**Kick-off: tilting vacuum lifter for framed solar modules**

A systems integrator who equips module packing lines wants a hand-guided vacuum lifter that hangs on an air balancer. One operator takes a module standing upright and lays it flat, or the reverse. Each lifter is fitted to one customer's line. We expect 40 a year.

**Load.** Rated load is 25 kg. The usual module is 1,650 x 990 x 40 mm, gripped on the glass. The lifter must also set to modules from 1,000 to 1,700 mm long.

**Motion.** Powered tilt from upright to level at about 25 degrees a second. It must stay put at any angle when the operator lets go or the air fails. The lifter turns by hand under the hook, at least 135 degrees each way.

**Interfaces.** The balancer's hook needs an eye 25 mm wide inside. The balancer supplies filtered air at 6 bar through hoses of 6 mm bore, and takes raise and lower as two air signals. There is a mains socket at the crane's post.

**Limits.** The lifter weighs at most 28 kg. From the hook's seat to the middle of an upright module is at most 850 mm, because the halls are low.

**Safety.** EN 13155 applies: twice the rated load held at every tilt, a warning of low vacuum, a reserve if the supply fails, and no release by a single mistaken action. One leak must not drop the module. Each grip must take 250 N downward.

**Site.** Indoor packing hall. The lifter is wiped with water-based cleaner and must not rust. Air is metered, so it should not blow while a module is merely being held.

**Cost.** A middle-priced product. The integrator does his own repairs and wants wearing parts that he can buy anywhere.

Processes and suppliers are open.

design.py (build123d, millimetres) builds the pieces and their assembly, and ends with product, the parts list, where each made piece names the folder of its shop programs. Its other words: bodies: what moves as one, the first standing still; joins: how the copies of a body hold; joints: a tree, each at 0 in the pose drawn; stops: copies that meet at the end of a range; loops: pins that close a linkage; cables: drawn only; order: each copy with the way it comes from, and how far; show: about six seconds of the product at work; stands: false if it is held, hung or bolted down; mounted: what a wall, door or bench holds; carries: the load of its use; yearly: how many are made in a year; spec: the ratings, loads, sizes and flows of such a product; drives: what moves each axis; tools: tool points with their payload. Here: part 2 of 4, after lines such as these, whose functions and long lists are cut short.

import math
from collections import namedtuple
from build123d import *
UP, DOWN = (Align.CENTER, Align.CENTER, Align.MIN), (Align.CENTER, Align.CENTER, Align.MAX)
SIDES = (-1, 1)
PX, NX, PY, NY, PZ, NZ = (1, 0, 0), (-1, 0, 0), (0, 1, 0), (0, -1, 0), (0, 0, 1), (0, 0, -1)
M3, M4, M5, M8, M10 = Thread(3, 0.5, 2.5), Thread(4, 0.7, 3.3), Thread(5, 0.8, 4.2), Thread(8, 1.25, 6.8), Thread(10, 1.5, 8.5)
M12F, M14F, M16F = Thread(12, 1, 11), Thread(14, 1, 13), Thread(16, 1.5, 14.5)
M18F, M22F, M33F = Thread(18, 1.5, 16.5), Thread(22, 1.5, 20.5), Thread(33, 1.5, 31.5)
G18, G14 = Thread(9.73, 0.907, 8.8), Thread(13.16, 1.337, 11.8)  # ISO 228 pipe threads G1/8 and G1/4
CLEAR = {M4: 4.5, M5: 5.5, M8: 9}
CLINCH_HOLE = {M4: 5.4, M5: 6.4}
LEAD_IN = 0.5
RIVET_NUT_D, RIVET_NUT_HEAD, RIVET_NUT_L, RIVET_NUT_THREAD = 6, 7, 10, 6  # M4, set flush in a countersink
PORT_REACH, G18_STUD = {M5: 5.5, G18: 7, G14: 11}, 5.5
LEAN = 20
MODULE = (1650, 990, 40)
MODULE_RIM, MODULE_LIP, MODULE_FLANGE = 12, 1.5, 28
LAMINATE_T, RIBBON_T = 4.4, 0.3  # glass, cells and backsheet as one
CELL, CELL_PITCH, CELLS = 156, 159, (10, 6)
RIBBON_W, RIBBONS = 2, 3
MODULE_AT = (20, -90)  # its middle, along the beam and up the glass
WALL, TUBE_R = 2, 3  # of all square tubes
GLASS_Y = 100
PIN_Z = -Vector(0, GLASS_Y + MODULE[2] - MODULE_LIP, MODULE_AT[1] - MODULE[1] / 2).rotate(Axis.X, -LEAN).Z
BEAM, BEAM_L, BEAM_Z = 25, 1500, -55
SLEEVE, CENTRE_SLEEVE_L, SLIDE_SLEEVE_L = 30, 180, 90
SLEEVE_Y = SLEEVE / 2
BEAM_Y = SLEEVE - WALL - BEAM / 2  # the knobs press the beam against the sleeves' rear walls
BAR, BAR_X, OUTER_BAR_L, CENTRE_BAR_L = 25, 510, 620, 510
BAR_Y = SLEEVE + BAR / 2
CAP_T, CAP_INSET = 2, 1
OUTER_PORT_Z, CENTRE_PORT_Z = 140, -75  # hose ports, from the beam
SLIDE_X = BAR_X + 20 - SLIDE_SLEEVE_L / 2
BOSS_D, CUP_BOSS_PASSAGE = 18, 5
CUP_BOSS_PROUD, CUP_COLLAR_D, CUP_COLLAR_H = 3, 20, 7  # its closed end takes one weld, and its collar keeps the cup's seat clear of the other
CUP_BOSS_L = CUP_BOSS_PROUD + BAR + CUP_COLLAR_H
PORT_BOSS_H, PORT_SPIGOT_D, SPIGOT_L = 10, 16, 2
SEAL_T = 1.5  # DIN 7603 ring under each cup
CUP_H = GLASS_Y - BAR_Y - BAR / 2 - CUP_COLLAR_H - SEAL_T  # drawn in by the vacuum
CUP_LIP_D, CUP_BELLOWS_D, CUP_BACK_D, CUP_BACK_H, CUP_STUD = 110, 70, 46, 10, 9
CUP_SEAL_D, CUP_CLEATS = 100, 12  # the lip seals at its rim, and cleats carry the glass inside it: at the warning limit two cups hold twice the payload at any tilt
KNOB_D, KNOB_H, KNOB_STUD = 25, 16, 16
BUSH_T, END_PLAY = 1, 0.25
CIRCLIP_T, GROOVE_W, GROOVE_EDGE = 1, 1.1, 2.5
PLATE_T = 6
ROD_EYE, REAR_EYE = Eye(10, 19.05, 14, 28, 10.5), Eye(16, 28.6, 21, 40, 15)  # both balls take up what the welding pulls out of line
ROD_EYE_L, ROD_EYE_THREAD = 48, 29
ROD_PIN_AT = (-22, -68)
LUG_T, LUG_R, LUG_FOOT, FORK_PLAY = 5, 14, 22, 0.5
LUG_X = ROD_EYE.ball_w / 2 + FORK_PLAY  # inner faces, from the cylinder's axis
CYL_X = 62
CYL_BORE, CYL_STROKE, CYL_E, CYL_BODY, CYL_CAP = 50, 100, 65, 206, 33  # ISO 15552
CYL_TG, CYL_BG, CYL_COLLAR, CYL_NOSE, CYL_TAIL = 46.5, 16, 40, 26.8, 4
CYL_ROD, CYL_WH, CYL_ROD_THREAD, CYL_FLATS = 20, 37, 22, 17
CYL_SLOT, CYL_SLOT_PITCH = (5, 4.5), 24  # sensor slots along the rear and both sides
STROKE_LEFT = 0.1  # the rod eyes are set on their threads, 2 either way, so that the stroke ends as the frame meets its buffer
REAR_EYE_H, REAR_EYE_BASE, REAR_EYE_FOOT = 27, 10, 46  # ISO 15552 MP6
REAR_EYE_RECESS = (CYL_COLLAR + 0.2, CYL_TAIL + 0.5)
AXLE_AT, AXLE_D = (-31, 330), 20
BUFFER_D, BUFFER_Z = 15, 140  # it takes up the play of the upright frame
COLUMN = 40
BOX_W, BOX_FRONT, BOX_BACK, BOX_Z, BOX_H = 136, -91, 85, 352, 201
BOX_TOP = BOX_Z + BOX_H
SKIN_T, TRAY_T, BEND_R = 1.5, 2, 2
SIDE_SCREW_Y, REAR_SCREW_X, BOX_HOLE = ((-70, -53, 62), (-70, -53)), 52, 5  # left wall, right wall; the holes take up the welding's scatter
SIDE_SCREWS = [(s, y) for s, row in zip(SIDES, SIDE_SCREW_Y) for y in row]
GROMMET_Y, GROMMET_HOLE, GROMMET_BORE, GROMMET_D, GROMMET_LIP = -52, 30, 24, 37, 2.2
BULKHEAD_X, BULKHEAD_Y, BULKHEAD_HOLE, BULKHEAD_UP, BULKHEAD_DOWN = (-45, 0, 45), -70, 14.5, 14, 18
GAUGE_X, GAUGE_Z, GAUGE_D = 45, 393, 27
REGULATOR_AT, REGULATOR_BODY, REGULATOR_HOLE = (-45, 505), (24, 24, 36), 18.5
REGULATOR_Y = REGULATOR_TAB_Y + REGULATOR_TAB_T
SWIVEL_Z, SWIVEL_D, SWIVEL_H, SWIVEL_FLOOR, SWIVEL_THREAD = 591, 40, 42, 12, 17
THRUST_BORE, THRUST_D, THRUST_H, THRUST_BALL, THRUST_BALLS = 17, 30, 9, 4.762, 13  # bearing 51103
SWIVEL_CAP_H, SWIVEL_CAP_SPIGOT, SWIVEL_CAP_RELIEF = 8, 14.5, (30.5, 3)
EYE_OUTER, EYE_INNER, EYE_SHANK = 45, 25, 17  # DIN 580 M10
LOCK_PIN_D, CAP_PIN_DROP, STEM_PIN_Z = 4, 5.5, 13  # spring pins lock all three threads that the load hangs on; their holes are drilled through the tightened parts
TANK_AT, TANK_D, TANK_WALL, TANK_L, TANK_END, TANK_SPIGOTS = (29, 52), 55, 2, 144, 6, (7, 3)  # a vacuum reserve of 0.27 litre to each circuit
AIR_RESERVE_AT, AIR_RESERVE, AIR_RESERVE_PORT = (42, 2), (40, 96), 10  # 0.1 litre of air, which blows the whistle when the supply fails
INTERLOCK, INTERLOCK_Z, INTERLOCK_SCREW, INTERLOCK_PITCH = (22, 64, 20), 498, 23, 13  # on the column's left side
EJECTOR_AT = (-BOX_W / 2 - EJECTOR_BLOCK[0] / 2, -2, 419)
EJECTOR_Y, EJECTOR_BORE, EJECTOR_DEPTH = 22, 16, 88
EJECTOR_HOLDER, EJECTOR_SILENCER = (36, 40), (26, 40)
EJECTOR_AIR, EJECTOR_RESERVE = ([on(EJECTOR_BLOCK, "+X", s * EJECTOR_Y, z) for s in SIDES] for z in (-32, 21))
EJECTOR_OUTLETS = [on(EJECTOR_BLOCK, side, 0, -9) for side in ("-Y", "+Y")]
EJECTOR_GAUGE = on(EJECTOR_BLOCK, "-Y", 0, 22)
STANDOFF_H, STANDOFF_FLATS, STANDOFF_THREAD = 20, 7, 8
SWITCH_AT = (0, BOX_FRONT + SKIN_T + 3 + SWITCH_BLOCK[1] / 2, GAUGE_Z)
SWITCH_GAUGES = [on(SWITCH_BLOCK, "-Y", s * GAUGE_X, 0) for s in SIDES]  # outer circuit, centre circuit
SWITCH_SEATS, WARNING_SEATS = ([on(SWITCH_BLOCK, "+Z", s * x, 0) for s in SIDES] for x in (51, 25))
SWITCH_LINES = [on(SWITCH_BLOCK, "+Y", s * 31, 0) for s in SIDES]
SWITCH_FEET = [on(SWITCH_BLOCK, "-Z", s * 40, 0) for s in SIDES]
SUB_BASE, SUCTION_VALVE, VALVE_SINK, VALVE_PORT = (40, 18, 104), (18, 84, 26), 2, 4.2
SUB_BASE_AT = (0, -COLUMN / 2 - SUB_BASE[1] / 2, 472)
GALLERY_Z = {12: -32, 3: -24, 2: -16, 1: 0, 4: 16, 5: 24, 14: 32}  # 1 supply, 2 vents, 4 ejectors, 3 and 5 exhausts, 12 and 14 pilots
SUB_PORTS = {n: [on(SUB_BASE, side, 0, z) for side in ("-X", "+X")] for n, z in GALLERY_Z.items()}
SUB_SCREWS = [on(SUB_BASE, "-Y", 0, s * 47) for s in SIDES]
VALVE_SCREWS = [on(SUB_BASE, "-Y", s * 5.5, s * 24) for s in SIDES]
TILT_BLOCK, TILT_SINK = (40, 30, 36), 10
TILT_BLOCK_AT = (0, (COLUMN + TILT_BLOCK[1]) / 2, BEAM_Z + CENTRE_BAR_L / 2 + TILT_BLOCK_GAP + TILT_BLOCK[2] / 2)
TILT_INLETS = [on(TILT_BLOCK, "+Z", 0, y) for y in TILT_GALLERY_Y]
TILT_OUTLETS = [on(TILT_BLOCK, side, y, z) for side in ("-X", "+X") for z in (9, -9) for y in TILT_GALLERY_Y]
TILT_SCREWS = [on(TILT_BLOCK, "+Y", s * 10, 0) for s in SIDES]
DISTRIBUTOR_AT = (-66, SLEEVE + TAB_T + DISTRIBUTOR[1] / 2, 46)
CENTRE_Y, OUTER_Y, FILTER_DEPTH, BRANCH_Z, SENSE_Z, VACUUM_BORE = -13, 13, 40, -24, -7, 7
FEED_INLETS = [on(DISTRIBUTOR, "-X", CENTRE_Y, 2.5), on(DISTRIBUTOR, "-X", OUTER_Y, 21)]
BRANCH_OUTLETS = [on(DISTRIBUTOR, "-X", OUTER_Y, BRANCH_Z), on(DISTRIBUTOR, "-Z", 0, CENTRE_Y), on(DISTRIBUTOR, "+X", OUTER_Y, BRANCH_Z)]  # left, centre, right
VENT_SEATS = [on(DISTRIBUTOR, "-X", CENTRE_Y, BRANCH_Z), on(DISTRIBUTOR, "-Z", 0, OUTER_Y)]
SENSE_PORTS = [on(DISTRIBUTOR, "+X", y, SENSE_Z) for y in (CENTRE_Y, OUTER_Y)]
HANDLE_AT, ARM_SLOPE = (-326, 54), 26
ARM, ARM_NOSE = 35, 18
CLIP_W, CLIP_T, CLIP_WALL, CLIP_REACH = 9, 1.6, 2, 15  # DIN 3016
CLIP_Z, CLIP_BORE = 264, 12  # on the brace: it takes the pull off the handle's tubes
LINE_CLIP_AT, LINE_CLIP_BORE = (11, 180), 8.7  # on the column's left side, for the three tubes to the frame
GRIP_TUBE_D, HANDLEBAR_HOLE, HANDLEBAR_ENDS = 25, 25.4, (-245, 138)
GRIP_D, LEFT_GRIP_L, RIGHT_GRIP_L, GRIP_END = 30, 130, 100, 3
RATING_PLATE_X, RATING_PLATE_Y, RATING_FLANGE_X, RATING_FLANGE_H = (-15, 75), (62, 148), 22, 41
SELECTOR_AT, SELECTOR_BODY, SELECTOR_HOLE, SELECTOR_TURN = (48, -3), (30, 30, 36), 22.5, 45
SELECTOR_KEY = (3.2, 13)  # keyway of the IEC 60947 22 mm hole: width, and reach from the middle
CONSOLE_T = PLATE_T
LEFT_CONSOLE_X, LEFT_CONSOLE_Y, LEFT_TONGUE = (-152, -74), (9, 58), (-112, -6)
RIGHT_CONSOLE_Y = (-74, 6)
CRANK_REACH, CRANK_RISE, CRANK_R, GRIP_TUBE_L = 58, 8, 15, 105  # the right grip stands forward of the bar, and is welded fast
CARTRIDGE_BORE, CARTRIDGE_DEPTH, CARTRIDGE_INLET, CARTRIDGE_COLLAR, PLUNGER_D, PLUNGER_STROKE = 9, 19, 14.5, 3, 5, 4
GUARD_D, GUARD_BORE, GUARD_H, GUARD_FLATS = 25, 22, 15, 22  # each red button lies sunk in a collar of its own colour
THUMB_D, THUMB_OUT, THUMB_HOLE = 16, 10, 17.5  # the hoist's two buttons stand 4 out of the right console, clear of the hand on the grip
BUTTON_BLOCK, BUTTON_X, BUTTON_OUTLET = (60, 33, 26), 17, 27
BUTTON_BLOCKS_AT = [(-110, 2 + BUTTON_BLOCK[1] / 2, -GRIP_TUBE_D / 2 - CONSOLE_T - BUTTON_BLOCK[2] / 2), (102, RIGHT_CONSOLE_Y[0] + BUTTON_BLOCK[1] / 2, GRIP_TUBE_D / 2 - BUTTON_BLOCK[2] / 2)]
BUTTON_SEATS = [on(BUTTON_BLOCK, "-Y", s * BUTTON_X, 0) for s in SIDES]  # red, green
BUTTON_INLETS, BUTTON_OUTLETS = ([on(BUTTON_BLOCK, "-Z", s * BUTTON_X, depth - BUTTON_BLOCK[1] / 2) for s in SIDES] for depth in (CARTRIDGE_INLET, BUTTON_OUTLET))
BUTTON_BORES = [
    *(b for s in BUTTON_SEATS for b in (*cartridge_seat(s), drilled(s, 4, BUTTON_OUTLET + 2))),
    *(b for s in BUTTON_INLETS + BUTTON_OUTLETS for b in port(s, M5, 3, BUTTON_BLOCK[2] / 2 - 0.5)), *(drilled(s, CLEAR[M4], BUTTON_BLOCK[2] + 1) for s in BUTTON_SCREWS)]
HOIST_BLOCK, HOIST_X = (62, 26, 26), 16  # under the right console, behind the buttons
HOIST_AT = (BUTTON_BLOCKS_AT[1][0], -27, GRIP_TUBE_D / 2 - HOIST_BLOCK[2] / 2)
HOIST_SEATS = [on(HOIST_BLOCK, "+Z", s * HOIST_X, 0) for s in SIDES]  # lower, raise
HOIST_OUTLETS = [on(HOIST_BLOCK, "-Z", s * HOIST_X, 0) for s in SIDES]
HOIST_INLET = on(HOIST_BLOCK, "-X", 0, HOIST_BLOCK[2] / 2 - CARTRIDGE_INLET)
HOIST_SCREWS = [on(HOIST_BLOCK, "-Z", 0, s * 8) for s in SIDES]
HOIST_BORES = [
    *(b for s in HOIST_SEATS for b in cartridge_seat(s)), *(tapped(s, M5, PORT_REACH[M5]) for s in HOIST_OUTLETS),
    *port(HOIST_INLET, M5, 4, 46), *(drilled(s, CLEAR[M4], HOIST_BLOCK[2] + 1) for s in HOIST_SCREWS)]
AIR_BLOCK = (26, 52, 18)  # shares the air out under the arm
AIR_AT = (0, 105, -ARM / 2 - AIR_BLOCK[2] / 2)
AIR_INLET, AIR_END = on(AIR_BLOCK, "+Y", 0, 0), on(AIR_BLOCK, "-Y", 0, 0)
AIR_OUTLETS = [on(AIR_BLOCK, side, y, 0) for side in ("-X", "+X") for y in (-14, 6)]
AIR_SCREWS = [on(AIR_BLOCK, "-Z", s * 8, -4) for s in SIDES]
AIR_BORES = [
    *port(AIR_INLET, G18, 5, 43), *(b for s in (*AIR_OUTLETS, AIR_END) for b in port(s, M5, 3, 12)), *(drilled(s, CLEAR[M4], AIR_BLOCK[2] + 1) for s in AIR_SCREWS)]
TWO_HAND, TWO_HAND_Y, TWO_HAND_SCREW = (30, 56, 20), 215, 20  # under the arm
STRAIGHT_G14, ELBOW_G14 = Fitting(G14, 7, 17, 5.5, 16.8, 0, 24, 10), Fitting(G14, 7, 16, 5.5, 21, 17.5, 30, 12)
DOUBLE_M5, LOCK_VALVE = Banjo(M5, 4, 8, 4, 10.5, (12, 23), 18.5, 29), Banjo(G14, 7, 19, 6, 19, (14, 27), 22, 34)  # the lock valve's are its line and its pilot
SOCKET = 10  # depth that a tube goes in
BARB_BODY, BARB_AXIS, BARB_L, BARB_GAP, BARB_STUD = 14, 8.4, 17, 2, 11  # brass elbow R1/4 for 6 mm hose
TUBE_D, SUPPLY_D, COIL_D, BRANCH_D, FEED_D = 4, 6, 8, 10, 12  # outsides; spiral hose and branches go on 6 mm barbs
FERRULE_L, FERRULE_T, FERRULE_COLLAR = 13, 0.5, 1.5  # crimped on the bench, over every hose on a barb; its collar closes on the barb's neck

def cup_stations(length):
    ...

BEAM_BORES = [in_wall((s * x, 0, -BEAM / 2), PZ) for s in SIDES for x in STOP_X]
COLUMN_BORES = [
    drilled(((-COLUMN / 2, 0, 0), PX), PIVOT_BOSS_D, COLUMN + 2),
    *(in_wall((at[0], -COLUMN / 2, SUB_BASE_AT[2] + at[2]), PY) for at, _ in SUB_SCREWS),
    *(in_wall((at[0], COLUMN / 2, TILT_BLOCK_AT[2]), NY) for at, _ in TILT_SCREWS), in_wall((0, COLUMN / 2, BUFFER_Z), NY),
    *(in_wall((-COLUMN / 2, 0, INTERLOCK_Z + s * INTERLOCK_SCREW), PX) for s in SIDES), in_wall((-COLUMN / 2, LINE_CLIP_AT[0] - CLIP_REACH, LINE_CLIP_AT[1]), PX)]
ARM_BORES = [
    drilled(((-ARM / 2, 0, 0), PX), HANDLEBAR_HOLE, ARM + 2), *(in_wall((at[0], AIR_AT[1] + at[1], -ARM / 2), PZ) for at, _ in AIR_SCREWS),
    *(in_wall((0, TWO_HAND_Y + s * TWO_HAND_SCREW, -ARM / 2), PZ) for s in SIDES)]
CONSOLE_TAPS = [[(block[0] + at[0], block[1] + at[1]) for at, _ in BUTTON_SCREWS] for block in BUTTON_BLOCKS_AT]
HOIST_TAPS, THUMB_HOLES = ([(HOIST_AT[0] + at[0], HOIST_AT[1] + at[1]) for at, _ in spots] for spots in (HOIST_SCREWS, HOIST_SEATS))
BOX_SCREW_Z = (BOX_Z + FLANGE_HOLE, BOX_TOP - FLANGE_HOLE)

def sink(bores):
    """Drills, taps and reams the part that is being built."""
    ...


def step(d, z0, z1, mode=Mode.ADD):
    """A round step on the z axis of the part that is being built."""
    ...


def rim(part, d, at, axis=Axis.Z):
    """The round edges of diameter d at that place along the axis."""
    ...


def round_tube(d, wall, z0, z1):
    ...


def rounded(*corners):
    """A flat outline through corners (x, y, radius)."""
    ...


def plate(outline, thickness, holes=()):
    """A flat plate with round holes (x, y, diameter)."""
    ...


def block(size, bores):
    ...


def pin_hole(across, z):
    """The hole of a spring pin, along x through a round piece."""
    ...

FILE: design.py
def make_left_console():
    (left, right), (front, back), (x, y) = LEFT_CONSOLE_X, LEFT_CONSOLE_Y, LEFT_TONGUE
    return plate(rounded((left, front, 4), (x, front, 3), (x, y, 3), (right, y, 3), (right, back, 6), (left, back, 6)), CONSOLE_T, [(*p, M4.d) for p in CONSOLE_TAPS[0]])


def make_right_console():
    (left, right), (front, back) = (BUTTON_BLOCKS_AT[1][0] + s * (BUTTON_BLOCK[0] / 2 + 1) for s in SIDES), RIGHT_CONSOLE_Y
    holes = [*((*p, M4.d) for p in CONSOLE_TAPS[1] + HOIST_TAPS), *((*p, THUMB_HOLE) for p in THUMB_HOLES)]
    return plate(rounded((left, front, 3), (right, front, 3), (right, back, 3), (left, back, 3)), CONSOLE_T, holes)


def make_crank():
    with BuildSketch() as outline:
        SlotCenterPoint((-CRANK_REACH / 2, CRANK_RISE / 2), (0, 0), 2 * CRANK_R)
    return plate(outline.sketch, PLATE_T)


def make_grip_tube():
    return round_tube(GRIP_TUBE_D, WALL, 0, GRIP_TUBE_L)


def make_button_block():
    return block(BUTTON_BLOCK, BUTTON_BORES)


def make_hoist_block():
    return block(HOIST_BLOCK, HOIST_BORES)


def make_air_manifold():
    return block(AIR_BLOCK, AIR_BORES)


# ================================================================ bought: fasteners, bushes, bearing
def hexagon(flats, z0, z1, mode=Mode.ADD):
    """A hexagon on the z axis of the part that is being built."""
    with BuildSketch(Plane.XY.offset(z0), mode=Mode.PRIVATE) as section:
        RegularPolygon(flats / 2, 6, major_radius=False)
    extrude(section.sketch, z1 - z0, mode=mode)


def turned(*outline):
    """A solid of revolution through the points (radius, z)."""
    with BuildPart() as part:
        with BuildSketch(Plane.XZ):
            Polygon(*outline, align=None)
        revolve(axis=Axis.Z)
    return part.part


def make_cap_screw(thread, length):
    head, key = {3: (5.5, 2.5), 4: (7, 3), 5: (8.5, 4), 8: (13, 6)}[thread.d]  # ISO 4762
    with BuildPart() as screw:
        step(head, 0, thread.d)
        step(thread.d, -length, 0)
        chamfer(rim(screw, head, thread.d) + rim(screw, thread.d, -length), thread.d / 10)
        hexagon(key, 0.45 * thread.d, thread.d, Mode.SUBTRACT)
    return screw.part


def make_button_screw(thread, length):
    r, h, key = 0.95 * thread.d, 0.55 * thread.d, {4: 2.5, 5: 3}[thread.d]  # ISO 7380
    with BuildPart() as screw:
        with BuildSketch(Plane.XZ):
            with BuildLine():
                Polyline((0.4 * r, h), (0, h), (0, -length), (0.4 * thread.d, -length), (thread.d / 2, 0.5 - length), (thread.d / 2, 0), (r, 0), (r, 0.15 * h))
                RadiusArc((r, 0.15 * h), (0.4 * r, h), -1.2 * r)
            make_face()
        revolve(axis=Axis.Z)
        hexagon(key, 0.4 * h, h, Mode.SUBTRACT)
    return screw.part


def make_gallery_plug():
    with BuildPart() as plug:
        step(M5.d, -4, 0)
        chamfer(rim(plug, M5.d, -4), 0.6)
        hexagon(2.5, -2, 0, Mode.SUBTRACT)
    return plug.part


def make_nut(thread, flats, height):
    with BuildPart() as nut:
        hexagon(flats, 0, height)
        add(turned((0, 0), (flats / 2, 0), (0.6 * flats, 0.06 * flats), (0.6 * flats, height - 0.06 * flats), (flats / 2, height), (0, height)), mode=Mode.INTERSECT)
        step(thread.d, 0, height, Mode.SUBTRACT)
    return nut.part


def make_ring_nut(d):
    with BuildPart() as nut:
        step(d + 8, 0, 5)
        chamfer(rim(nut, d + 8, 5), 1)
        with PolarLocations(d / 2 + 4.6, 12):
            Cylinder(1.2, 10, mode=Mode.SUBTRACT)
        step(d, 0, 5, Mode.SUBTRACT)
    return nut.part


def make_press_nut(thread):
    with BuildPart() as nut:
        step({4: 7.9, 5: 8.7}[thread.d], 0, 2)
        step(CLINCH_HOLE[thread], -0.9, 0)
        step(thread.d, -0.9, 2, Mode.SUBTRACT)
    return nut.part


def make_rivet_nut():
    neck, r = RIVET_NUT_THREAD - RIVET_NUT_L, RIVET_NUT_D / 2
    return turned((2.35, 0), (2.35, neck), (M4.d / 2, neck), (M4.d / 2, -RIVET_NUT_L), (r - 0.4, -RIVET_NUT_L), (r, 0.4 - RIVET_NUT_L), (r, r - RIVET_NUT_HEAD / 2), (RIVET_NUT_HEAD / 2, 0))


def make_bush(bush):
    with BuildPart() as part:
        step(bush.d, BUSH_T - bush.length, 0)
        chamfer(rim(part, bush.d, BUSH_T - bush.length), LEAD_IN)
        step(bush.flange, 0, BUSH_T)
        step(bush.bore, -bush.length, BUSH_T, Mode.SUBTRACT)
    return part.part


def make_circlip(clip):
    inner, gap, wide = clip.groove / 2, 3.3, 3.4
    with BuildPart() as ring:
        with BuildSketch():
            with Locations((0, 0.2 * clip.width)):
                Circle(inner + 0.8 * clip.width)
            with Locations((0, -0.6 * inner)):
                Rectangle(gap + 2 * wide, inner + clip.lug, align=(Align.CENTER, Align.MAX))
            Circle(inner + clip.lug, mode=Mode.INTERSECT)
            Circle(inner, mode=Mode.SUBTRACT)
            Rectangle(gap, inner + 2 * clip.lug, align=(Align.CENTER, Align.MAX), mode=Mode.SUBTRACT)
            with Locations(*((s * (gap + wide) / 2, -math.sqrt((inner + clip.lug - 1.7) ** 2 - ((gap + wide) / 2) ** 2)) for s in SIDES)):
                Circle(0.85, mode=Mode.SUBTRACT)
        extrude(amount=CIRCLIP_T)
    return ring.part


THRUST_TRACK, THRUST_WASHER = (THRUST_BORE + THRUST_D) / 4, (THRUST_H - 0.55 * THRUST_BALL) / 2


def make_ball_race():
    with BuildPart() as race:
        step(THRUST_D, 0, THRUST_WASHER)
        with Locations((0, 0, THRUST_H / 2)):
            Cylinder(THRUST_TRACK + 0.58 * THRUST_BALL, 0.35 * THRUST_BALL)  # the cage
            with PolarLocations(THRUST_TRACK, THRUST_BALLS):
                Sphere(THRUST_BALL / 2)
        step(THRUST_BORE + 1, 0, THRUST_H, Mode.SUBTRACT)
    return race.part


def make_shaft_washer():
    with BuildPart() as washer:
        step(THRUST_D, THRUST_H - THRUST_WASHER, THRUST_H)
        step(THRUST_BORE, 0, THRUST_H, Mode.SUBTRACT)
        with Locations((0, 0, THRUST_H / 2 - 0.02 * THRUST_BALL + 0.02)):
            Torus(THRUST_TRACK, 0.52 * THRUST_BALL, mode=Mode.SUBTRACT)
    return washer.part


def make_eye_bolt():
    wire = (EYE_OUTER - EYE_INNER) / 2
    with BuildPart() as bolt:
        add(turned((0, -EYE_SHANK), (4.2, -EYE_SHANK), (M10.d / 2, 0.8 - EYE_SHANK), (M10.d / 2, 0), (EYE_INNER / 2, 0), (EYE_INNER / 2, 3.6), (2.8, 8), (0, 8)))
        with Locations(Location((0, 0, EYE_OUTER / 2 + 0.5), (90, 0, 0))):
            Torus(EYE_OUTER / 2 - wire / 2, wire / 2)
        sink([pin_hole(M10.d, -SWIVEL_CAP_H - CAP_PIN_DROP)])  # in its tip, under the threads that carry
    return bolt.part


def make_spring_pin(length):
    with BuildPart() as pin:
        step(LOCK_PIN_D, -length / 2, length / 2)
        chamfer(pin.edges().filter_by(GeomType.CIRCLE), 0.4)
        step(0.6 * LOCK_PIN_D, -length / 2, length / 2, Mode.SUBTRACT)
        Box(LOCK_PIN_D, 0.5, length, align=(Align.MIN, Align.CENTER, Align.CENTER), mode=Mode.SUBTRACT)
    return pin.part


def make_standoff():
    with BuildPart() as standoff:
        hexagon(STANDOFF_FLATS, -STANDOFF_H, 0)
        step(M4.d, 0, STANDOFF_THREAD)
        chamfer(rim(standoff, M4.d, STANDOFF_THREAD), 0.4)
        step(M4.d, -STANDOFF_H, STANDOFF_THREAD - STANDOFF_H, Mode.SUBTRACT)
    return standoff.part


def make_star_knob():
    with BuildPart() as knob:
        with BuildSketch(Plane.XY.offset(KNOB_H / 2)) as star:
            Circle(KNOB_D / 2)
            with PolarLocations(0.56 * KNOB_D, 7):
                Circle(0.15 * KNOB_D, mode=Mode.SUBTRACT)
            fillet(star.vertices(), 0.06 * KNOB_D)
        extrude(amount=KNOB_H / 2)
        chamfer(knob.faces().sort_by(Axis.Z)[-1].edges(), 1)
        step(12, 0, KNOB_H / 2)
        step(6, 0, 10, Mode.SUBTRACT)
    return knob.part


def make_knob_stud():
    return turned((0, -KNOB_STUD), (2, -KNOB_STUD), (M5.d / 2, 0.5 - KNOB_STUD), (M5.d / 2, 0), (3, 0), (3, 10), (0, 10))


def make_tube_plug():
    inside = BEAM - 2 * WALL
    with BuildPart() as plug:
        with BuildSketch():
            RectangleRounded(BEAM, BEAM, TUBE_R)
        extrude(amount=4)
        fillet(plug.faces().sort_by(Axis.Z)[-1].edges(), 1.6)
        with BuildSketch(*(Plane.XY.offset(-3 * k) for k in (1, 2, 3, 4))):
            RectangleRounded(inside + 0.08, inside + 0.08, 2)  # its ribs, as they lie once pressed in
        extrude(amount=1)
        Box(inside - 2.4, inside - 2.4, 13, align=DOWN)
        Box(inside - 5.6, inside - 5.6, 13, align=DOWN, mode=Mode.SUBTRACT)
    return plug.part


def make_buffer():
    height = SLEEVE - COLUMN / 2
    with BuildPart() as buffer:
        step(BUFFER_D, 0, height)
        fillet(rim(buffer, BUFFER_D, height), 2)
        step(M4.d, -RIVET_NUT_L, 0)
    return buffer.part


def make_grommet():
    with BuildPart() as grommet:
        step(GROMMET_D, 0, GROMMET_LIP)
        step(GROMMET_D, -TRAY_T - GROMMET_LIP, -TRAY_T)
        fillet(grommet.edges().filter_by(GeomType.CIRCLE), 0.8)
        step(GROMMET_HOLE, -TRAY_T, 0)
        step(GROMMET_BORE, -10, 10, Mode.SUBTRACT)
    return grommet.part


def make_grip(length):
    with BuildPart() as grip:
        step(GRIP_D, -length, GRIP_END)
        fillet(rim(grip, GRIP_D, GRIP_END), 5)
        fillet(rim(grip, GRIP_D, -length), 1.5)
        step(GRIP_TUBE_D - 0.4, -length, 0, Mode.SUBTRACT)
    return grip.part


# ================================================================ bought: cylinders, cups, fittings, valves
CYL_PORTS = (CYL_CAP / 2 - CYL_BODY, -CYL_CAP / 2)  # rear, front
CYL_SCREWS = [(i * CYL_TG / 2, j * CYL_TG / 2) for i in SIDES for j in SIDES]


def make_cylinder_body():
    with BuildPart() as body:
        with BuildSketch(Plane.XY, Plane.XY.offset(CYL_CAP - CYL_BODY)):
            RectangleRounded(CYL_E, CYL_E, CYL_E / 10)
        extrude(amount=-CYL_CAP)
        with BuildSketch(Plane.XY.offset(-CYL_CAP)):
            RectangleRounded(CYL_E - 1, CYL_E - 1, CYL_E / 8)
            with PolarLocations(CYL_E / 2, 3, angular_range=180, endpoint=True), GridLocations(0, CYL_SLOT_PITCH, 1, 2):
                Rectangle(2 * CYL_SLOT[1], CYL_SLOT[0], mode=Mode.SUBTRACT)
        extrude(amount=2 * CYL_CAP - CYL_BODY)
        step(CYL_COLLAR, -CYL_BODY - CYL_TAIL, CYL_NOSE)
        step(CYL_BORE, CYL_CAP - CYL_BODY, -CYL_CAP, Mode.SUBTRACT)
        step(CYL_ROD + 0.1, -CYL_CAP, CYL_NOSE, Mode.SUBTRACT)
        with Locations(*((x, y, z) for x, y in CYL_SCREWS for z in (0, -CYL_BODY))):
            Cylinder(M8.d / 2, 2 * CYL_BG, mode=Mode.SUBTRACT)
        for z, way in zip(CYL_PORTS, (1, -1)):
            with Locations(Plane((0, CYL_E / 2, z), z_dir=PY)):
                Hole(G14.d / 2, 10)
                Hole(2.5, 18)
            with Locations(Plane((0, CYL_E / 2 - 15, z), z_dir=(0, 0, way))):
                Cylinder(2, CYL_CAP / 2, align=UP, mode=Mode.SUBTRACT)
    return body.part


def make_cylinder_rod():
    rear = CYL_CAP - CYL_BODY + 0.1
    with BuildPart() as rod:
        step(CYL_BORE - 0.1, rear, -CYL_CAP - CYL_STROKE - 0.1)
        step(CYL_ROD, rear, CYL_WH)
        with Locations(*((s * CYL_FLATS, 0, CYL_WH) for s in SIDES)):
            Box(CYL_FLATS, CYL_ROD, 7, align=DOWN, mode=Mode.SUBTRACT)
        step(M10.d, CYL_WH - CYL_ROD_THREAD, CYL_WH, Mode.SUBTRACT)
    return rod.part


def make_ball(eye):
    with BuildPart() as ball:
        Sphere(eye.ball / 2)
        Box(eye.ball, eye.ball, eye.ball_w, mode=Mode.INTERSECT)
        Cylinder(eye.bore / 2, eye.ball_w, mode=Mode.SUBTRACT)
    return ball.part


def ball_seat(eye):
    """The seat of a ball, on the x axis of the part that is being built."""
    Sphere(eye.ball / 2 + 0.03, rotation=(0, 90, 0), mode=Mode.SUBTRACT)


def make_rod_eye():
    with BuildPart() as eye:
        Cylinder(ROD_EYE.d / 2, ROD_EYE.w, rotation=(0, 90, 0))
        fillet(eye.edges().filter_by(GeomType.CIRCLE), 1.5)
        step(M10.d, ROD_EYE.ball / 2 + 1, ROD_EYE_L)
        chamfer(rim(eye, M10.d, ROD_EYE_L), 1)
        ball_seat(ROD_EYE)
    return eye.part


def make_rear_eye():
    with BuildPart() as eye:
        with BuildSketch(Plane.XY.offset(-REAR_EYE_H)):
            RectangleRounded(CYL_E, CYL_E, CYL_E / 10)
            with Locations(*CYL_SCREWS):
                Circle(CLEAR[M8] / 2, mode=Mode.SUBTRACT)
        extrude(amount=REAR_EYE_BASE)
        with BuildSketch(Plane.YZ):
            Circle(REAR_EYE.d / 2)
            Polygon(*((s * REAR_EYE_FOOT / 2, REAR_EYE_BASE - REAR_EYE_H) for s in SIDES), (REAR_EYE.d / 2, 0), (-REAR_EYE.d / 2, 0), align=None)
        extrude(amount=REAR_EYE.w / 2, both=True)
        ball_seat(REAR_EYE)
        step(REAR_EYE_RECESS[0], -REAR_EYE_H, REAR_EYE_RECESS[1] - REAR_EYE_H, Mode.SUBTRACT)  # takes the ISO 15552 collar
    return eye.part


def make_cup_fitting():
    with BuildPart() as fitting:
        hexagon(19, 0, CUP_BACK_H / 2)
        step(CUP_BACK_D, CUP_BACK_H / 2, CUP_BACK_H)
        fillet(rim(fitting, CUP_BACK_D, CUP_BACK_H / 2), 2)
        step(G14.d, -CUP_STUD, 0)
        chamfer(rim(fitting, G14.d, -CUP_STUD), 0.8)
        step(7, -CUP_STUD, CUP_BACK_H, Mode.SUBTRACT)
    return fitting.part


CUP_NECK = (27, CUP_H - 10)  # radius and height at which the soft lip joins the bellows


def make_cup_bellows():
    back, fold, (neck, low) = CUP_BACK_D / 2, CUP_BELLOWS_D / 2, CUP_NECK
    top, waist = CUP_BACK_H, CUP_BACK_H + 7.5
    with BuildPart() as bellows:
        with BuildSketch(Plane.XZ) as section:
            Polygon((6, top), (back + 2, top), (fold + 1, waist), (neck, low - 2), (neck, low), (neck - 5, low), (neck - 5, low - 3), (fold - 6, waist), (back, top + 4), (6, top + 4), align=None)
            fillet(section.vertices().sort_by(Axis.X)[-1], 3)
        revolve(axis=Axis.Z)
    return bellows.part


def make_cup_lip():
    (neck, low), edge, seal = CUP_NECK, CUP_LIP_D / 2, CUP_SEAL_D / 2
    with BuildPart() as lip:
        with BuildSketch(Plane.XZ):
            with BuildLine():
                Polyline((edge, CUP_H - 1), (edge, CUP_H), (seal, CUP_H), (neck - 5, CUP_H - 4), (neck - 5, low), (neck + 1, low))
                RadiusArc((neck + 1, low), (edge, CUP_H - 1), 70)
            make_face()
        revolve(axis=Axis.Z)
        with Locations((0, 0, CUP_H)), PolarLocations(neck + 5, CUP_CLEATS):
            Box(16, 4, 4.2, align=DOWN)
    return lip.part


def make_sealing_ring():
    return round_tube(BOSS_D, 2.3, 0, SEAL_T)


def make_ferrule(d):
    with BuildPart() as ferrule:
        step(d + 2 * FERRULE_T, FERRULE_COLLAR - 2 * FERRULE_T, FERRULE_L)
        step(d, FERRULE_COLLAR, FERRULE_L, Mode.SUBTRACT)
        step(6, 0, FERRULE_L, Mode.SUBTRACT)
    return ferrule.part


def make_tube_clip(bore):
    r = bore / 2 + CLIP_WALL
    with BuildPart() as clip:
        with BuildSketch():
            Circle(r)
            with Locations((r, 0)):
                Rectangle(CLIP_T, CLIP_REACH + CLIP_W / 2, align=(Align.MAX, Align.MIN))
            Circle(bore / 2, mode=Mode.SUBTRACT)
        extrude(amount=CLIP_W / 2, both=True)
        with Locations(Plane((r, CLIP_REACH, 0), z_dir=PX)):
            Hole(CLEAR[M4] / 2, CLIP_T)
    return clip.part


def barbs(z0, length):
    """A tail for 6 mm hose on the z axis, from z0."""
    pitch = length / 5
    return turned((0, z0), (3, z0), *(p for k in (1, 2, 3, 4) for p in ((3, z0 + k * pitch), (3.5, z0 + k * pitch))), (2.9, z0 + length), (0, z0 + length))


def make_brass_elbow():
    with BuildPart() as elbow:
        Box(BARB_BODY, BARB_BODY, 1.1 * BARB_BODY, align=UP)
        fillet(elbow.faces().sort_by(Axis.X)[0].edges().sort_by(Axis.Z)[-1], 0.45 * BARB_BODY)
        step(G14.d, -BARB_STUD, 0)
        chamfer(rim(elbow, G14.d, -BARB_STUD), 0.8)
        with Locations(Plane((0, 0, BARB_AXIS), z_dir=PX)):
            add(barbs(BARB_BODY / 2, BARB_L))
            step(4, -1, BARB_BODY + BARB_L, Mode.SUBTRACT)
        step(5, -BARB_STUD, BARB_AXIS + 2.5, Mode.SUBTRACT)
    return elbow.part


def socket(at, out, tube):
    """A push-in collar that stands 2 out of the part that is being built and ends at at, with the tube's socket."""
    with Locations(Plane(at, z_dir=out)):
        Cylinder(tube / 2 + 2, 3, align=DOWN)
        Hole(tube / 2 + 0.1, SOCKET)


def passage(tube):
    """The bore behind a tube's socket."""
    return min(tube - 1.5, VACUUM_BORE)


def make_push_fitting(f):
    with BuildPart() as fitting:
        hexagon(f.flats, 0, f.hex_h)
        step(f.thread.d, -f.stud, 0)
        chamfer(rim(fitting, f.thread.d, -f.stud), 0.6 * f.thread.pitch)
        if f.axis:
            step(f.body, f.hex_h, f.axis + f.body / 2)
            fillet(rim(fitting, f.body, f.axis + f.body / 2), 2)
            with Locations(Plane((0, 0, f.axis), z_dir=PX)):
                step(f.body - 1, 0, f.reach - 2)
                step(passage(f.tube), 0, f.reach, Mode.SUBTRACT)
            socket((f.reach, 0, f.axis), PX, f.tube)
        else:
            step(f.body, f.hex_h, f.reach - 2)
            socket((0, 0, f.reach), PZ, f.tube)
        step(passage(f.tube) + 0.3, -f.stud, f.axis + f.tube / 2 if f.axis else f.reach, Mode.SUBTRACT)
    return fitting.part


def make_banjo(b, through=False):
    with BuildPart() as banjo:
        hexagon(b.flats, 0, b.hex_h)
        step(b.thread.d, -b.stud, 0)
        chamfer(rim(banjo, b.thread.d, -b.stud), 0.6 * b.thread.pitch)
        step(b.body, b.hex_h, b.height)
        fillet(rim(banjo, b.body, b.height), 2)
        for axis in b.axes:
            with Locations(Plane((0, 0, axis), z_dir=PX)):
                step(9.5, 0, b.reach - 2)
                if through:
                    step(passage(TUBE_D), 0, b.reach, Mode.SUBTRACT)
            socket((b.reach, 0, axis), PX, TUBE_D)
        step(passage(TUBE_D) + 0.3, -b.stud, b.axes[1] + 2 if through else b.hex_h, Mode.SUBTRACT)
    return banjo.part


def make_lock_valve():
    with BuildPart() as valve:
        add(make_banjo(LOCK_VALVE))
        hexagon(9, LOCK_VALVE.height, LOCK_VALVE.height + 2)
        step(7, LOCK_VALVE.height + 2, LOCK_VALVE.height + 6)  # throttle screw
    return valve.part


def make_bulkhead(tube):
    with BuildPart() as bulkhead:
        hexagon(17, 0, BULKHEAD_UP)
        step(M14F.d, 2 - BULKHEAD_DOWN, 0)
        step(G14.d, BULKHEAD_UP - PORT_REACH[G14], BULKHEAD_UP, Mode.SUBTRACT)
        socket((0, 0, -BULKHEAD_DOWN), NZ, tube)
        step(tube - 1, -BULKHEAD_DOWN, BULKHEAD_UP, Mode.SUBTRACT)
    return bulkhead.part


def make_ejector():
    d, h = EJECTOR_HOLDER
    with BuildPart() as ejector:
        step(d, 0, h)
        chamfer(ejector.edges().filter_by(GeomType.CIRCLE), 2)
        with Locations((0, 0, h / 2)), PolarLocations(d / 2 + 1.5, 8):
            Cylinder(3, h, align=UP, mode=Mode.SUBTRACT)  # finger flutes
        step(M22F.d, -10, 0)
        step(EJECTOR_BORE - 0.1, -22, -10)  # sealing lands above and below the suction waist
        step(12, -68, -22)
        step(EJECTOR_BORE - 0.1, -77, -68)
        step(2, -77, -60, Mode.SUBTRACT)
        step(7, -60, h, Mode.SUBTRACT)
        step(G14.d, h - 10, h, Mode.SUBTRACT)
        with Locations((0, 0, -55), (0, 0, -35)):
            Cylinder(2, 14, rotation=(0, 90, 0), mode=Mode.SUBTRACT)  # the stages' inlets, each behind a non-return flap
    return ejector.part


def make_silencer():
    d, h = EJECTOR_SILENCER
    with BuildPart() as silencer:
        step(d, 0, h)
        fillet(rim(silencer, d, h), 4)
        step(G14.d, -8, 0)
        step(8, -8, h - 6, Mode.SUBTRACT)
        with Locations((0, 0, h / 2 - 2)), PolarLocations(0, 3, angular_range=180):
            Box(d + 2, 2, h - 14, mode=Mode.SUBTRACT)
        step(9, h, h + 3)  # the screw that holds its lid
        hexagon(4, h + 0.5, h + 3, Mode.SUBTRACT)
    return silencer.part


def make_filter():
    with BuildPart() as element:
        step(24, 0, 12)
        chamfer(rim(element, 24, 12), 1.5)
        hexagon(8, 7, 12, Mode.SUBTRACT)
        step(M18F.d, -9, 0)
        step(12, -FILTER_DEPTH, -9)
        step(8, -FILTER_DEPTH, -9, Mode.SUBTRACT)
        with Locations((0, 0, -FILTER_DEPTH / 2 - 5)), PolarLocations(0, 2, angular_range=180):
            Box(14, 3, 20, mode=Mode.SUBTRACT)  # windows behind the mesh
    return element.part


GAUGE_FACE, GAUGE_SPINDLE = 13, 1.5


def make_gauge_case():
    with BuildPart() as case:
        step(GAUGE_D, 4, GAUGE_FACE + 4)
        fillet(case.edges().filter_by(GeomType.CIRCLE), 1)
        step(GAUGE_D - 4, GAUGE_FACE, GAUGE_FACE + 4, Mode.SUBTRACT)
        step(GAUGE_SPINDLE, GAUGE_FACE, GAUGE_FACE + 2)
        hexagon(11, 0, 4)
        step(G18.d, -G18_STUD, 0)
        step(1.5, -G18_STUD, 4, Mode.SUBTRACT)
    return case.part


def make_gauge_dial():
    with BuildPart() as dial:
        step(GAUGE_D - 4, GAUGE_FACE, GAUGE_FACE + 0.6)
        step(2 * GAUGE_SPINDLE, GAUGE_FACE, GAUGE_FACE + 0.6, Mode.SUBTRACT)
        with Locations((0, 0, GAUGE_FACE + 0.6)), PolarLocations(GAUGE_D / 3, 11, -45, 270, endpoint=True):
            Box(2.5, 0.5, 0.6, mode=Mode.SUBTRACT)
    return dial.part


def make_gauge_pointer():
    with BuildPart() as pointer:
        with BuildSketch(Plane.XY.offset(GAUGE_FACE + 1)):
            Circle(GAUGE_SPINDLE)
            Polygon((-0.8, -3), (0.8, -3), (0.2, GAUGE_D / 3), (-0.2, GAUGE_D / 3), align=None, rotation=45)
            Circle(GAUGE_SPINDLE / 2, mode=Mode.SUBTRACT)
        extrude(amount=1)
    return pointer.part


def make_gauge_window():
    with BuildPart() as window:
        step(GAUGE_D - 4, GAUGE_FACE + 2.5, GAUGE_FACE + 3.5)
    return window.part


REGULATOR_PORT_Z = REGULATOR_Y - BULKHEAD_Y
REGULATOR_IN, REGULATOR_OUT = ((REGULATOR_BODY[0] / 2 + 2, 0, REGULATOR_PORT_Z), PX), ((0, -REGULATOR_BODY[1] / 2 - 2, REGULATOR_PORT_Z), NY)


def make_regulator():
    with BuildPart() as regulator:
        Box(*REGULATOR_BODY, align=DOWN)
        chamfer(regulator.edges().filter_by(Axis.Z), 3)
        step(M18F.d, 0, 8)
        step(16, 8, 20)
        fillet(rim(regulator, 16, 20), 2)
        with Locations((0, 0, 10)), PolarLocations(8.5, 10):
            Cylinder(1.2, 12, align=UP, mode=Mode.SUBTRACT)  # its knob
        for mouth in (REGULATOR_IN, REGULATOR_OUT):
            socket(*mouth, 6)
    return regulator.part


SWITCH_IN, SWITCH_OUT = ((0, 0, 42), PZ), ((12, 0, 31), PX)

def make_vacuum_switch():
    with BuildPart() as switch:
        step(G18.d, -G18_STUD, 0)
        hexagon(14, 0, 5)
        step(24, 5, 22)  # diaphragm case
        chamfer(rim(switch, 24, 5) + rim(switch, 24, 22), 2)
        with Locations((0, 0, 31)):
            Box(20, 16, 18)
        step(2, -G18_STUD, 8, Mode.SUBTRACT)
        for mouth in (SWITCH_IN, SWITCH_OUT):
            socket(*mouth, 4)
    return switch.part


VENT_D, VENT_H = 22, 30


def make_vent_valve():
    with BuildPart() as valve:
        step(G14.d, -ELBOW_G14.stud, 0)
        hexagon(19, 0, 6)
        step(VENT_D, 6, VENT_H)
        chamfer(rim(valve, VENT_D, VENT_H), 1)
        step(VACUUM_BORE, -ELBOW_G14.stud, 3, Mode.SUBTRACT)
        with Locations(*(Plane((0, s * VENT_D / 2, 12), z_dir=(0, s, 0)) for s in SIDES)):
            Hole(VACUUM_BORE / 2, 5)  # screened vents
        step(M5.d, VENT_H - PORT_REACH[M5], VENT_H, Mode.SUBTRACT)  # pilot
    return valve.part


def make_suction_valve():
    with BuildPart() as valve:
        Box(*SUCTION_VALVE, align=UP)
        chamfer(valve.edges().filter_by(Axis.X).group_by(Axis.Z)[-1], 6)
        with Locations(*((at[0], at[2], SUCTION_VALVE[2]) for at, _ in VALVE_SCREWS)):
            CounterBoreHole(1.7, 3, VALVE_SINK)
        with Locations(*((0, z, 0) for z in GALLERY_Z.values())):
            Hole(VALVE_PORT / 2, 6)
    return valve.part


def line_valve(size, screw, mouths, ports=()):
    """A valve that lies on z = 0 under two screws, with push-in sockets and M5 ports."""
    with BuildPart() as valve:
        Box(*size, align=UP)
        chamfer(valve.edges().filter_by(Axis.Z), 2)
        with Locations(*((0, s * screw, size[2]) for s in SIDES)):
            Hole(CLEAR[M4] / 2)
        for mouth in mouths:
            socket(*mouth, TUBE_D)
        for spot in ports:
            with Locations(Plane(spot[0], z_dir=spot[1])):
                step(M5.d, 0, PORT_REACH[M5], Mode.SUBTRACT)
    return valve.part


INTERLOCK_IN, INTERLOCK_OUT, INTERLOCK_AIR = (((0, k * INTERLOCK_PITCH, INTERLOCK[2] + 2), PZ) for k in (-1, 1, 0))  # raise in and out; the air reserve
INTERLOCK_PILOT, INTERLOCK_WHISTLE = ((0, -INTERLOCK[1] / 2, INTERLOCK[2] / 2), PY), ((-INTERLOCK[0] / 2, INTERLOCK_SCREW, INTERLOCK[2] / 2), PX)
TWO_HAND_INLETS = [((s * (TWO_HAND[0] / 2 + 2), -8, TWO_HAND[2] / 2), (s, 0, 0)) for s in SIDES]
TWO_HAND_OUTLET = ((TWO_HAND[0] / 2 + 2, 8, TWO_HAND[2] / 2), PX)


def make_interlock_valve():
    return line_valve(INTERLOCK, INTERLOCK_SCREW, (INTERLOCK_IN, INTERLOCK_OUT, INTERLOCK_AIR), (INTERLOCK_PILOT, INTERLOCK_WHISTLE))


def make_two_hand_valve():
    return line_valve(TWO_HAND, TWO_HAND_SCREW, (*TWO_HAND_INLETS, TWO_HAND_OUTLET))


def make_whistle():
    with BuildPart() as whistle:
        step(M5.d, -4, 0)
        hexagon(9, 0, 4)
        step(9, 4, 26)
        step(7, 8, 25, Mode.SUBTRACT)
        step(1.5, -4, 8, Mode.SUBTRACT)
        with Locations((4, 0, 11)):
            Box(4, 9, 4, mode=Mode.SUBTRACT)  # its mouth
    return whistle.part


AIR_RESERVE_PORTS = [((0, s * AIR_RESERVE_PORT, AIR_RESERVE[1]), NZ) for s in SIDES]  # out, in


def make_air_reserve():
    d, h = AIR_RESERVE
    with BuildPart() as reserve:
        step(d, 0, h)
        fillet(reserve.edges().filter_by(GeomType.CIRCLE), 3)
        step(d - 2, 3, h - 4, Mode.SUBTRACT)
        step(9, 3, 9)
        step(M5.d, 0, 7.5, Mode.SUBTRACT)
        with Locations(*(at for at, _ in AIR_RESERVE_PORTS)):
            Hole(M5.d / 2, PORT_REACH[M5])
    return reserve.part


SELECTOR_PORTS = [((x, y, -SELECTOR_BODY[2] - 2), NZ) for x, y in ((0, -8), (-8, 6), (8, 6))]  # supply, rods out, rods in
SELECTOR_NECK = 8


def make_selector_body():
    with BuildPart() as body:
        Box(*SELECTOR_BODY, align=DOWN)
        chamfer(body.edges().filter_by(Axis.Z), 3)
        step(M22F.d, 0, SELECTOR_NECK)
        Box(SELECTOR_KEY[1] - 0.3, SELECTOR_KEY[0] - 0.4, TRAY_T - 0.2, align=(Align.MIN, Align.CENTER, Align.MIN))  # its key
        step(8.1, -12, SELECTOR_NECK, Mode.SUBTRACT)
        for mouth in SELECTOR_PORTS:
            socket(*mouth, 4)
    return body.part


def make_selector_knob():
    with BuildPart() as knob:
        step(8, -12, SELECTOR_NECK)
        step(21, SELECTOR_NECK, SELECTOR_NECK + 4)
        with BuildSketch(Plane.XY.offset(SELECTOR_NECK + 4)):
            SlotOverall(20, 7, rotation=90)
        extrude(amount=10)
        fillet(knob.faces().sort_by(Axis.Z)[-1].edges(), 1.5)
    return knob.part


PLUNGER_FOOT = -4


def make_cartridge():
    with BuildPart() as cartridge:
        hexagon(13, 0, CARTRIDGE_COLLAR)
        step(M12F.d, -7, 0)
        step(CARTRIDGE_BORE - 0.1, 0.5 - CARTRIDGE_DEPTH, -7)
        step(CARTRIDGE_BORE, -CARTRIDGE_INLET - 2, 2 - CARTRIDGE_INLET, Mode.SUBTRACT)
        step(6, -CARTRIDGE_INLET - 2, 2 - CARTRIDGE_INLET)  # the inlet's waist, between two O-rings
        step(PLUNGER_D + 0.1, PLUNGER_FOOT - PLUNGER_STROKE, CARTRIDGE_COLLAR, Mode.SUBTRACT)
        step(2.5, -CARTRIDGE_DEPTH, -CARTRIDGE_INLET - 2.5, Mode.SUBTRACT)
    return cartridge.part


def make_guarded_valve():
    with BuildPart() as valve:
        add(make_cartridge())
        hexagon(GUARD_FLATS, 0, CARTRIDGE_COLLAR)
        step(GUARD_D, CARTRIDGE_COLLAR, GUARD_H)
        step(GUARD_BORE, CARTRIDGE_COLLAR, GUARD_H, Mode.SUBTRACT)
        step(PLUNGER_D + 0.1, 0, CARTRIDGE_COLLAR, Mode.SUBTRACT)
    return valve.part


def make_button(d, out):
    under = CARTRIDGE_COLLAR + PLUNGER_STROKE
    with BuildPart() as button:
        step(PLUNGER_D, PLUNGER_FOOT, out)
        step(d, under, out)
        fillet(rim(button, d, out), 0.4 * (out - under))
    return button.part


# ================================================================ the load: a framed 60-cell module
LAMINATE = (MODULE[0] - 2 * MODULE_RIM, MODULE[1] - 2 * MODULE_RIM)


def make_module_frame():
    with BuildPart() as frame:
        with Locations((0, 0, MODULE_LIP)):
            Box(*MODULE, align=DOWN)
            Box(*LAMINATE, MODULE[2] - 2, align=DOWN, mode=Mode.SUBTRACT)
            Box(MODULE[0] - 2 * MODULE_FLANGE, MODULE[1] - 2 * MODULE_FLANGE, MODULE[2], align=DOWN, mode=Mode.SUBTRACT)
    return frame.part


def ribbon_grid():
    """The ribbons along the cells, and the gaps across them."""
    length, pitch, count = CELLS[0] * CELL_PITCH, CELL_PITCH / RIBBONS, CELLS[1] * RIBBONS
    with BuildSketch() as grid:
        with GridLocations(0, pitch, 1, count):
            Rectangle(length, RIBBON_W)
        with GridLocations(CELL_PITCH, 0, CELLS[0] + 1, 1):
            Rectangle(CELL_PITCH - CELL, CELLS[1] * CELL_PITCH)
    return grid.sketch


def make_module_ribbons():
    with BuildPart() as ribbons:
        extrude(ribbon_grid(), RIBBON_T, dir=NZ)
    return ribbons.part


def make_module_laminate():
    with BuildPart() as laminate:
        Box(*LAMINATE, LAMINATE_T, align=DOWN)
        extrude(ribbon_grid(), RIBBON_T, dir=NZ, mode=Mode.SUBTRACT)
        with Locations((120 - MODULE[0] / 2, 0, -LAMINATE_T)):
            Box(110, 130, 22, align=DOWN)  # junction box
    return laminate.part


# ================================================================ where the pieces lie
def facing(at, out, x=None):
    """A place whose z axis points out, and whose x axis points along x."""
    return Plane(at, x_dir=x, z_dir=out).location


def edgewise(x, y=0, z=0):
    """A place for a plate that stands across the beam, or a round piece that lies along it."""
    return facing((x, y, z), PX, PY)


def seat(spot, x=None, gap=0):
    """The place of what is screwed into a spot."""
    at, way = spot
    return facing(Vector(at) - gap * Vector(way), -Vector(way), x)


def outward(x, y=0, z=0):
    """Two places on the x axis, back to back."""
    return [facing((s * x, y, z), (s, 0, 0), PY) for s in SIDES]


def point(place, at=(0, 0, 0)):
    return [round(v, 3) for v in (place * Pos(at)).position]


def heading(place, way=PZ):
    return [round(v, 5) for v in ((place * Pos(way)).position - place.position).normalized()]


FLIP = Rot(0, 180, 0)
HEAD = Pos(0, 0, PIN_Z)
FRAME = HEAD * Rot(-LEAN, 0, 0)
HANDLE = HEAD * Pos(0, *HANDLE_AT) * Rot(ARM_SLOPE, 0, 0)


def cylinder_reach(lean):
    """From the axle to the rod pins, with the module leaning so far back."""
    return Vector(0, *ROD_PIN_AT).rotate(Axis.X, -lean) - Vector(0, *AXLE_AT)


REACH = cylinder_reach(LEAN)
EXTENSION = CYL_STROKE - STROKE_LEFT - (cylinder_reach(0).length - REACH.length)
CYLINDERS = [HEAD * Pos(s * CYL_X, *AXLE_AT) * Rot(math.degrees(math.atan2(REACH.Y, -REACH.Z)), 0, 0) for s in SIDES]
BARRELS = [at * Pos(0, 0, -REAR_EYE_H - CYL_BODY) * FLIP for at in CYLINDERS]
ROD_EYES = [at * Pos(0, 0, -REACH.length) for at in CYLINDERS]
BARS = [(FRAME * Pos(x, BAR_Y, BEAM_Z), *sizes) for x, *sizes in ((-BAR_X, OUTER_BAR_L, OUTER_PORT_Z), (0, CENTRE_BAR_L, CENTRE_PORT_Z), (BAR_X, OUTER_BAR_L, OUTER_PORT_Z))]
CUP_BOSSES = [bar * facing((0, -BAR / 2 - CUP_BOSS_PROUD, z), PY, PZ) for bar, length, _ in BARS for z in cup_stations(length)]
CUPS = [at * Pos(0, 0, CUP_BOSS_L + SEAL_T) for at in CUP_BOSSES]
PORT_BOSSES = [bar * facing((0, -BAR / 2, z), NY, x) for (bar, _, z), x in zip(BARS, ((1, 0, -1), (-2, 0, -1), PX))]
KNOBS = [FRAME * facing((s * SLIDE_X, BEAM_Y - BEAM / 2 - KNOB_STUD, BEAM_Z), NY, PX) for s in SIDES]
ROD_PINS = [FRAME * facing((s * (CYL_X + LUG_X + LUG_T), *ROD_PIN_AT), (s, 0, 0), NZ) for s in SIDES]
BEAM_PLACE, DISTRIBUTOR_PLACE = FRAME * Pos(0, BEAM_Y, BEAM_Z), FRAME * Pos(DISTRIBUTOR_AT)
MODULE_PLACE = FRAME * facing((MODULE_AT[0], GLASS_Y, MODULE_AT[1]), NY, PX)

EJECTOR_PLACE, SWITCH_PLACE, SUB_BASE_PLACE, TILT_PLACE = (HEAD * Pos(at) for at in (EJECTOR_AT, SWITCH_AT, SUB_BASE_AT, TILT_BLOCK_AT))
VALVE_PLACE = SUB_BASE_PLACE * facing((0, -SUB_BASE[1] / 2, 0), NY, PX)
INTERLOCK_PLACE = HEAD * facing((-COLUMN / 2, 0, INTERLOCK_Z), NX, NY)
AIR_RESERVE_PLACE = HEAD * Pos(*AIR_RESERVE_AT, BOX_Z + TRAY_T)
REGULATOR_PLACE = HEAD * facing((REGULATOR_AT[0], REGULATOR_Y, REGULATOR_AT[1]), NY, PX)
BULKHEADS = [HEAD * Pos(x, BULKHEAD_Y, BOX_TOP) for x in BULKHEAD_X]  # raise, supply, lower
TANKS = [HEAD * Pos(s * TANK_AT[0], TANK_AT[1], BOX_Z + TRAY_T + TANK_END) for s in SIDES]
GAUGES = [*(SWITCH_PLACE * seat(s, PX) for s in SWITCH_GAUGES), EJECTOR_PLACE * seat(EJECTOR_GAUGE, PX)]
FLOOR_SCREWS, TOP_SCREWS = ([HEAD * at for at in (
    *(facing((s * BOX_W / 2, y, z), (s, 0, 0)) for s, y in SIDE_SCREWS), *(facing((s * REAR_SCREW_X, BOX_BACK, z), PY) for s in SIDES))] for z in BOX_SCREW_Z)
FLOOR_NUTS, TOP_NUTS = ([at * FLIP * Pos(0, 0, SKIN_T + TRAY_T) for at in screws] for screws in (FLOOR_SCREWS, TOP_SCREWS))
STANDOFFS = [SWITCH_PLACE * seat(s, PX) * FLIP for s in SWITCH_FEET]
CLIP_PLACE = HEAD * Pos(-(PLATE_T + CLIP_BORE) / 2 - CLIP_WALL, GROMMET_Y, CLIP_Z)
LINE_CLIP_PLACE = HEAD * Pos(-(COLUMN + LINE_CLIP_BORE) / 2 - CLIP_WALL, *LINE_CLIP_AT) * Rot(180, 0, 0)
CLIP_SCREWS = [at * facing((bore / 2 + CLIP_WALL - CLIP_T, CLIP_REACH, 0), NX) for at, bore in ((CLIP_PLACE, CLIP_BORE), (LINE_CLIP_PLACE, LINE_CLIP_BORE))]
SWIVEL_PLACE = HEAD * Pos(0, 0, SWIVEL_Z)
BEARING_PLACE = SWIVEL_PLACE * Pos(0, 0, SWIVEL_FLOOR)

BUTTON_BLOCKS = [HANDLE * Pos(at) for at in BUTTON_BLOCKS_AT]
HOIST_PLACE, AIR_PLACE = HANDLE * Pos(HOIST_AT), HANDLE * Pos(AIR_AT)
TWO_HAND_PLACE = HANDLE * facing((0, TWO_HAND_Y, -ARM / 2), NZ, NX)
RED_BUTTONS, GREEN_BUTTONS = ([at * seat(s, PX) for at in BUTTON_BLOCKS] for s in BUTTON_SEATS)
THUMB_BUTTONS = [HOIST_PLACE * seat(s, PX) for s in HOIST_SEATS]
SELECTOR_PLACE = HANDLE * facing((SELECTOR_AT[0], RATING_PLATE_Y[0] + TRAY_T, SELECTOR_AT[1]), NY, PX)
GRIP_TUBE_PLACE = HANDLE * edgewise(HANDLEBAR_ENDS[1] + PLATE_T, -CRANK_REACH, CRANK_RISE)

BASE_SCREWS, TILT_BLOCK_SCREWS = [SUB_BASE_PLACE * seat(s) for s in SUB_SCREWS], [TILT_PLACE * seat(s, gap=-TILT_SINK) for s in TILT_SCREWS]
INTERLOCK_SCREWS, TWO_HAND_SCREWS = ([at * Pos(0, s * y, size[2]) for s in SIDES] for at, size, y in ((INTERLOCK_PLACE, INTERLOCK, INTERLOCK_SCREW), (TWO_HAND_PLACE, TWO_HAND, TWO_HAND_SCREW)))
HANDLE_SCREWS = [*(AIR_PLACE * seat(s) for s in AIR_SCREWS), *(HOIST_PLACE * seat(s) for s in HOIST_SCREWS), *TWO_HAND_SCREWS]
COLUMN_NUTS, ARM_NUTS, BEAM_NUTS = ([at * seat(b[:2]) for b in bores if b.countersink] for at, bores in ((HEAD, COLUMN_BORES), (HANDLE, ARM_BORES), (BEAM_PLACE, BEAM_BORES)))


def swivelled(places, turns):
    """Elbows, each turned about its stud toward its tube."""
    return [at * Rot(0, 0, turn) for at, turn in zip(places, turns)]


WALL_ELBOWS = swivelled([EJECTOR_PLACE * seat(s, PY) for s in EJECTOR_AIR + EJECTOR_RESERVE], (125, 185, 355, 90))
BASE_ELBOWS = swivelled([SUB_BASE_PLACE * seat(s, PY) for s in (*SUB_PORTS[2], SUB_PORTS[12][1], SUB_PORTS[14][1])], (115, 230, 265, 185))
BASE_DOUBLES = swivelled([SUB_BASE_PLACE * seat(s, PY) for s in SUB_PORTS[4]], (175, 165))
SUPPLY_ELBOWS = swivelled([SUB_BASE_PLACE * seat(s, PY) for s in SUB_PORTS[1]], (140, 175))
TANK_ELBOWS = swivelled([at * Pos(0, 0, TANK_L + TANK_END) for at in TANKS], (230, 190))
GAUGE_ELBOWS = swivelled([SWITCH_PLACE * seat(s, PX) for s in SWITCH_LINES], (135, 160))
SWITCHES = swivelled([SWITCH_PLACE * seat(s, PX) for s in SWITCH_SEATS], (90, 90))
WARNINGS = swivelled([SWITCH_PLACE * seat(s, PX) for s in WARNING_SEATS], (125, 180))
SHUTTLES = swivelled([INTERLOCK_PLACE * seat(INTERLOCK_PILOT, PZ)], (300,))
RESERVE_ELBOWS = swivelled([AIR_RESERVE_PLACE * seat(AIR_RESERVE_PORTS[0], PX)], (60,))
BUTTON_ELBOWS = swivelled([at * seat(s, PX) for at in BUTTON_BLOCKS for s in BUTTON_INLETS + BUTTON_OUTLETS], (25, 330, 295, 330, 215, 160, 240, 190))
HOIST_ELBOWS = swivelled([HOIST_PLACE * seat(s, x) for s, x in zip((*HOIST_OUTLETS, HOIST_INLET), (PX, PX, PY))], (250, 230, 35))
AIR_ELBOWS = swivelled([AIR_PLACE * seat(s, PY) for s in AIR_OUTLETS], (155, 145, 180, 325))
LOCK_VALVES = swivelled([at * facing((0, CYL_E / 2, z), PY, PZ) for at in BARRELS for z in CYL_PORTS], (15, 150, 345, 210))
SENSE_ELBOWS = swivelled([DISTRIBUTOR_PLACE * seat(s, PY) for s in SENSE_PORTS], (235, 215))
VENTS = [DISTRIBUTOR_PLACE * seat(s, PY) for s in VENT_SEATS]
VENT_ELBOWS = swivelled([VENTS[0] * Pos(0, 0, VENT_H)], (120,))
VENT_DOUBLES = swivelled([VENTS[1] * Pos(0, 0, VENT_H)], (165,))
FEED_ELBOWS = swivelled([*(EJECTOR_PLACE * seat(s, NZ) for s in EJECTOR_OUTLETS), *(DISTRIBUTOR_PLACE * seat(s, NY) for s in FEED_INLETS)], (340, 0, 325, 5))
BRANCHES = [DISTRIBUTOR_PLACE * seat(s, PY) for s in BRANCH_OUTLETS]
TILT_CONNECTORS = [TILT_PLACE * seat(s, PY) for s in TILT_INLETS + TILT_OUTLETS]
AIR_CONNECTOR, CHECK_PLACE = AIR_PLACE * seat(AIR_END, PX), AIR_RESERVE_PLACE * seat(AIR_RESERVE_PORTS[1], PX)
LID_ELBOWS = [at * facing((0, 0, BULKHEAD_UP + BARB_GAP), PZ, x) for at, x in zip(BULKHEADS, ((1, 1, 0), (1, 2, 0), PY))]
BAR_ELBOWS = [at * Pos(0, 0, PORT_BOSS_H + BARB_GAP) for at in PORT_BOSSES]
ON_BARB = facing((BARB_BODY / 2, 0, BARB_AXIS), PX, PZ)

AT = {
    # frame
    "Beam": [BEAM_PLACE],
    "Centre sleeve": [FRAME * Pos(0, SLEEVE_Y, BEAM_Z)],
    "Slide sleeve": [FRAME * Pos(s * SLIDE_X, SLEEVE_Y, BEAM_Z) for s in SIDES],
    "Outer crossbar": [BARS[0][0], BARS[2][0]],
    "Centre crossbar": [BARS[1][0]],
    "Bar cap": [bar * facing((0, 0, s * (length / 2 - CAP_T)), (0, 0, s), PX) for bar, length, _ in BARS for s in SIDES],
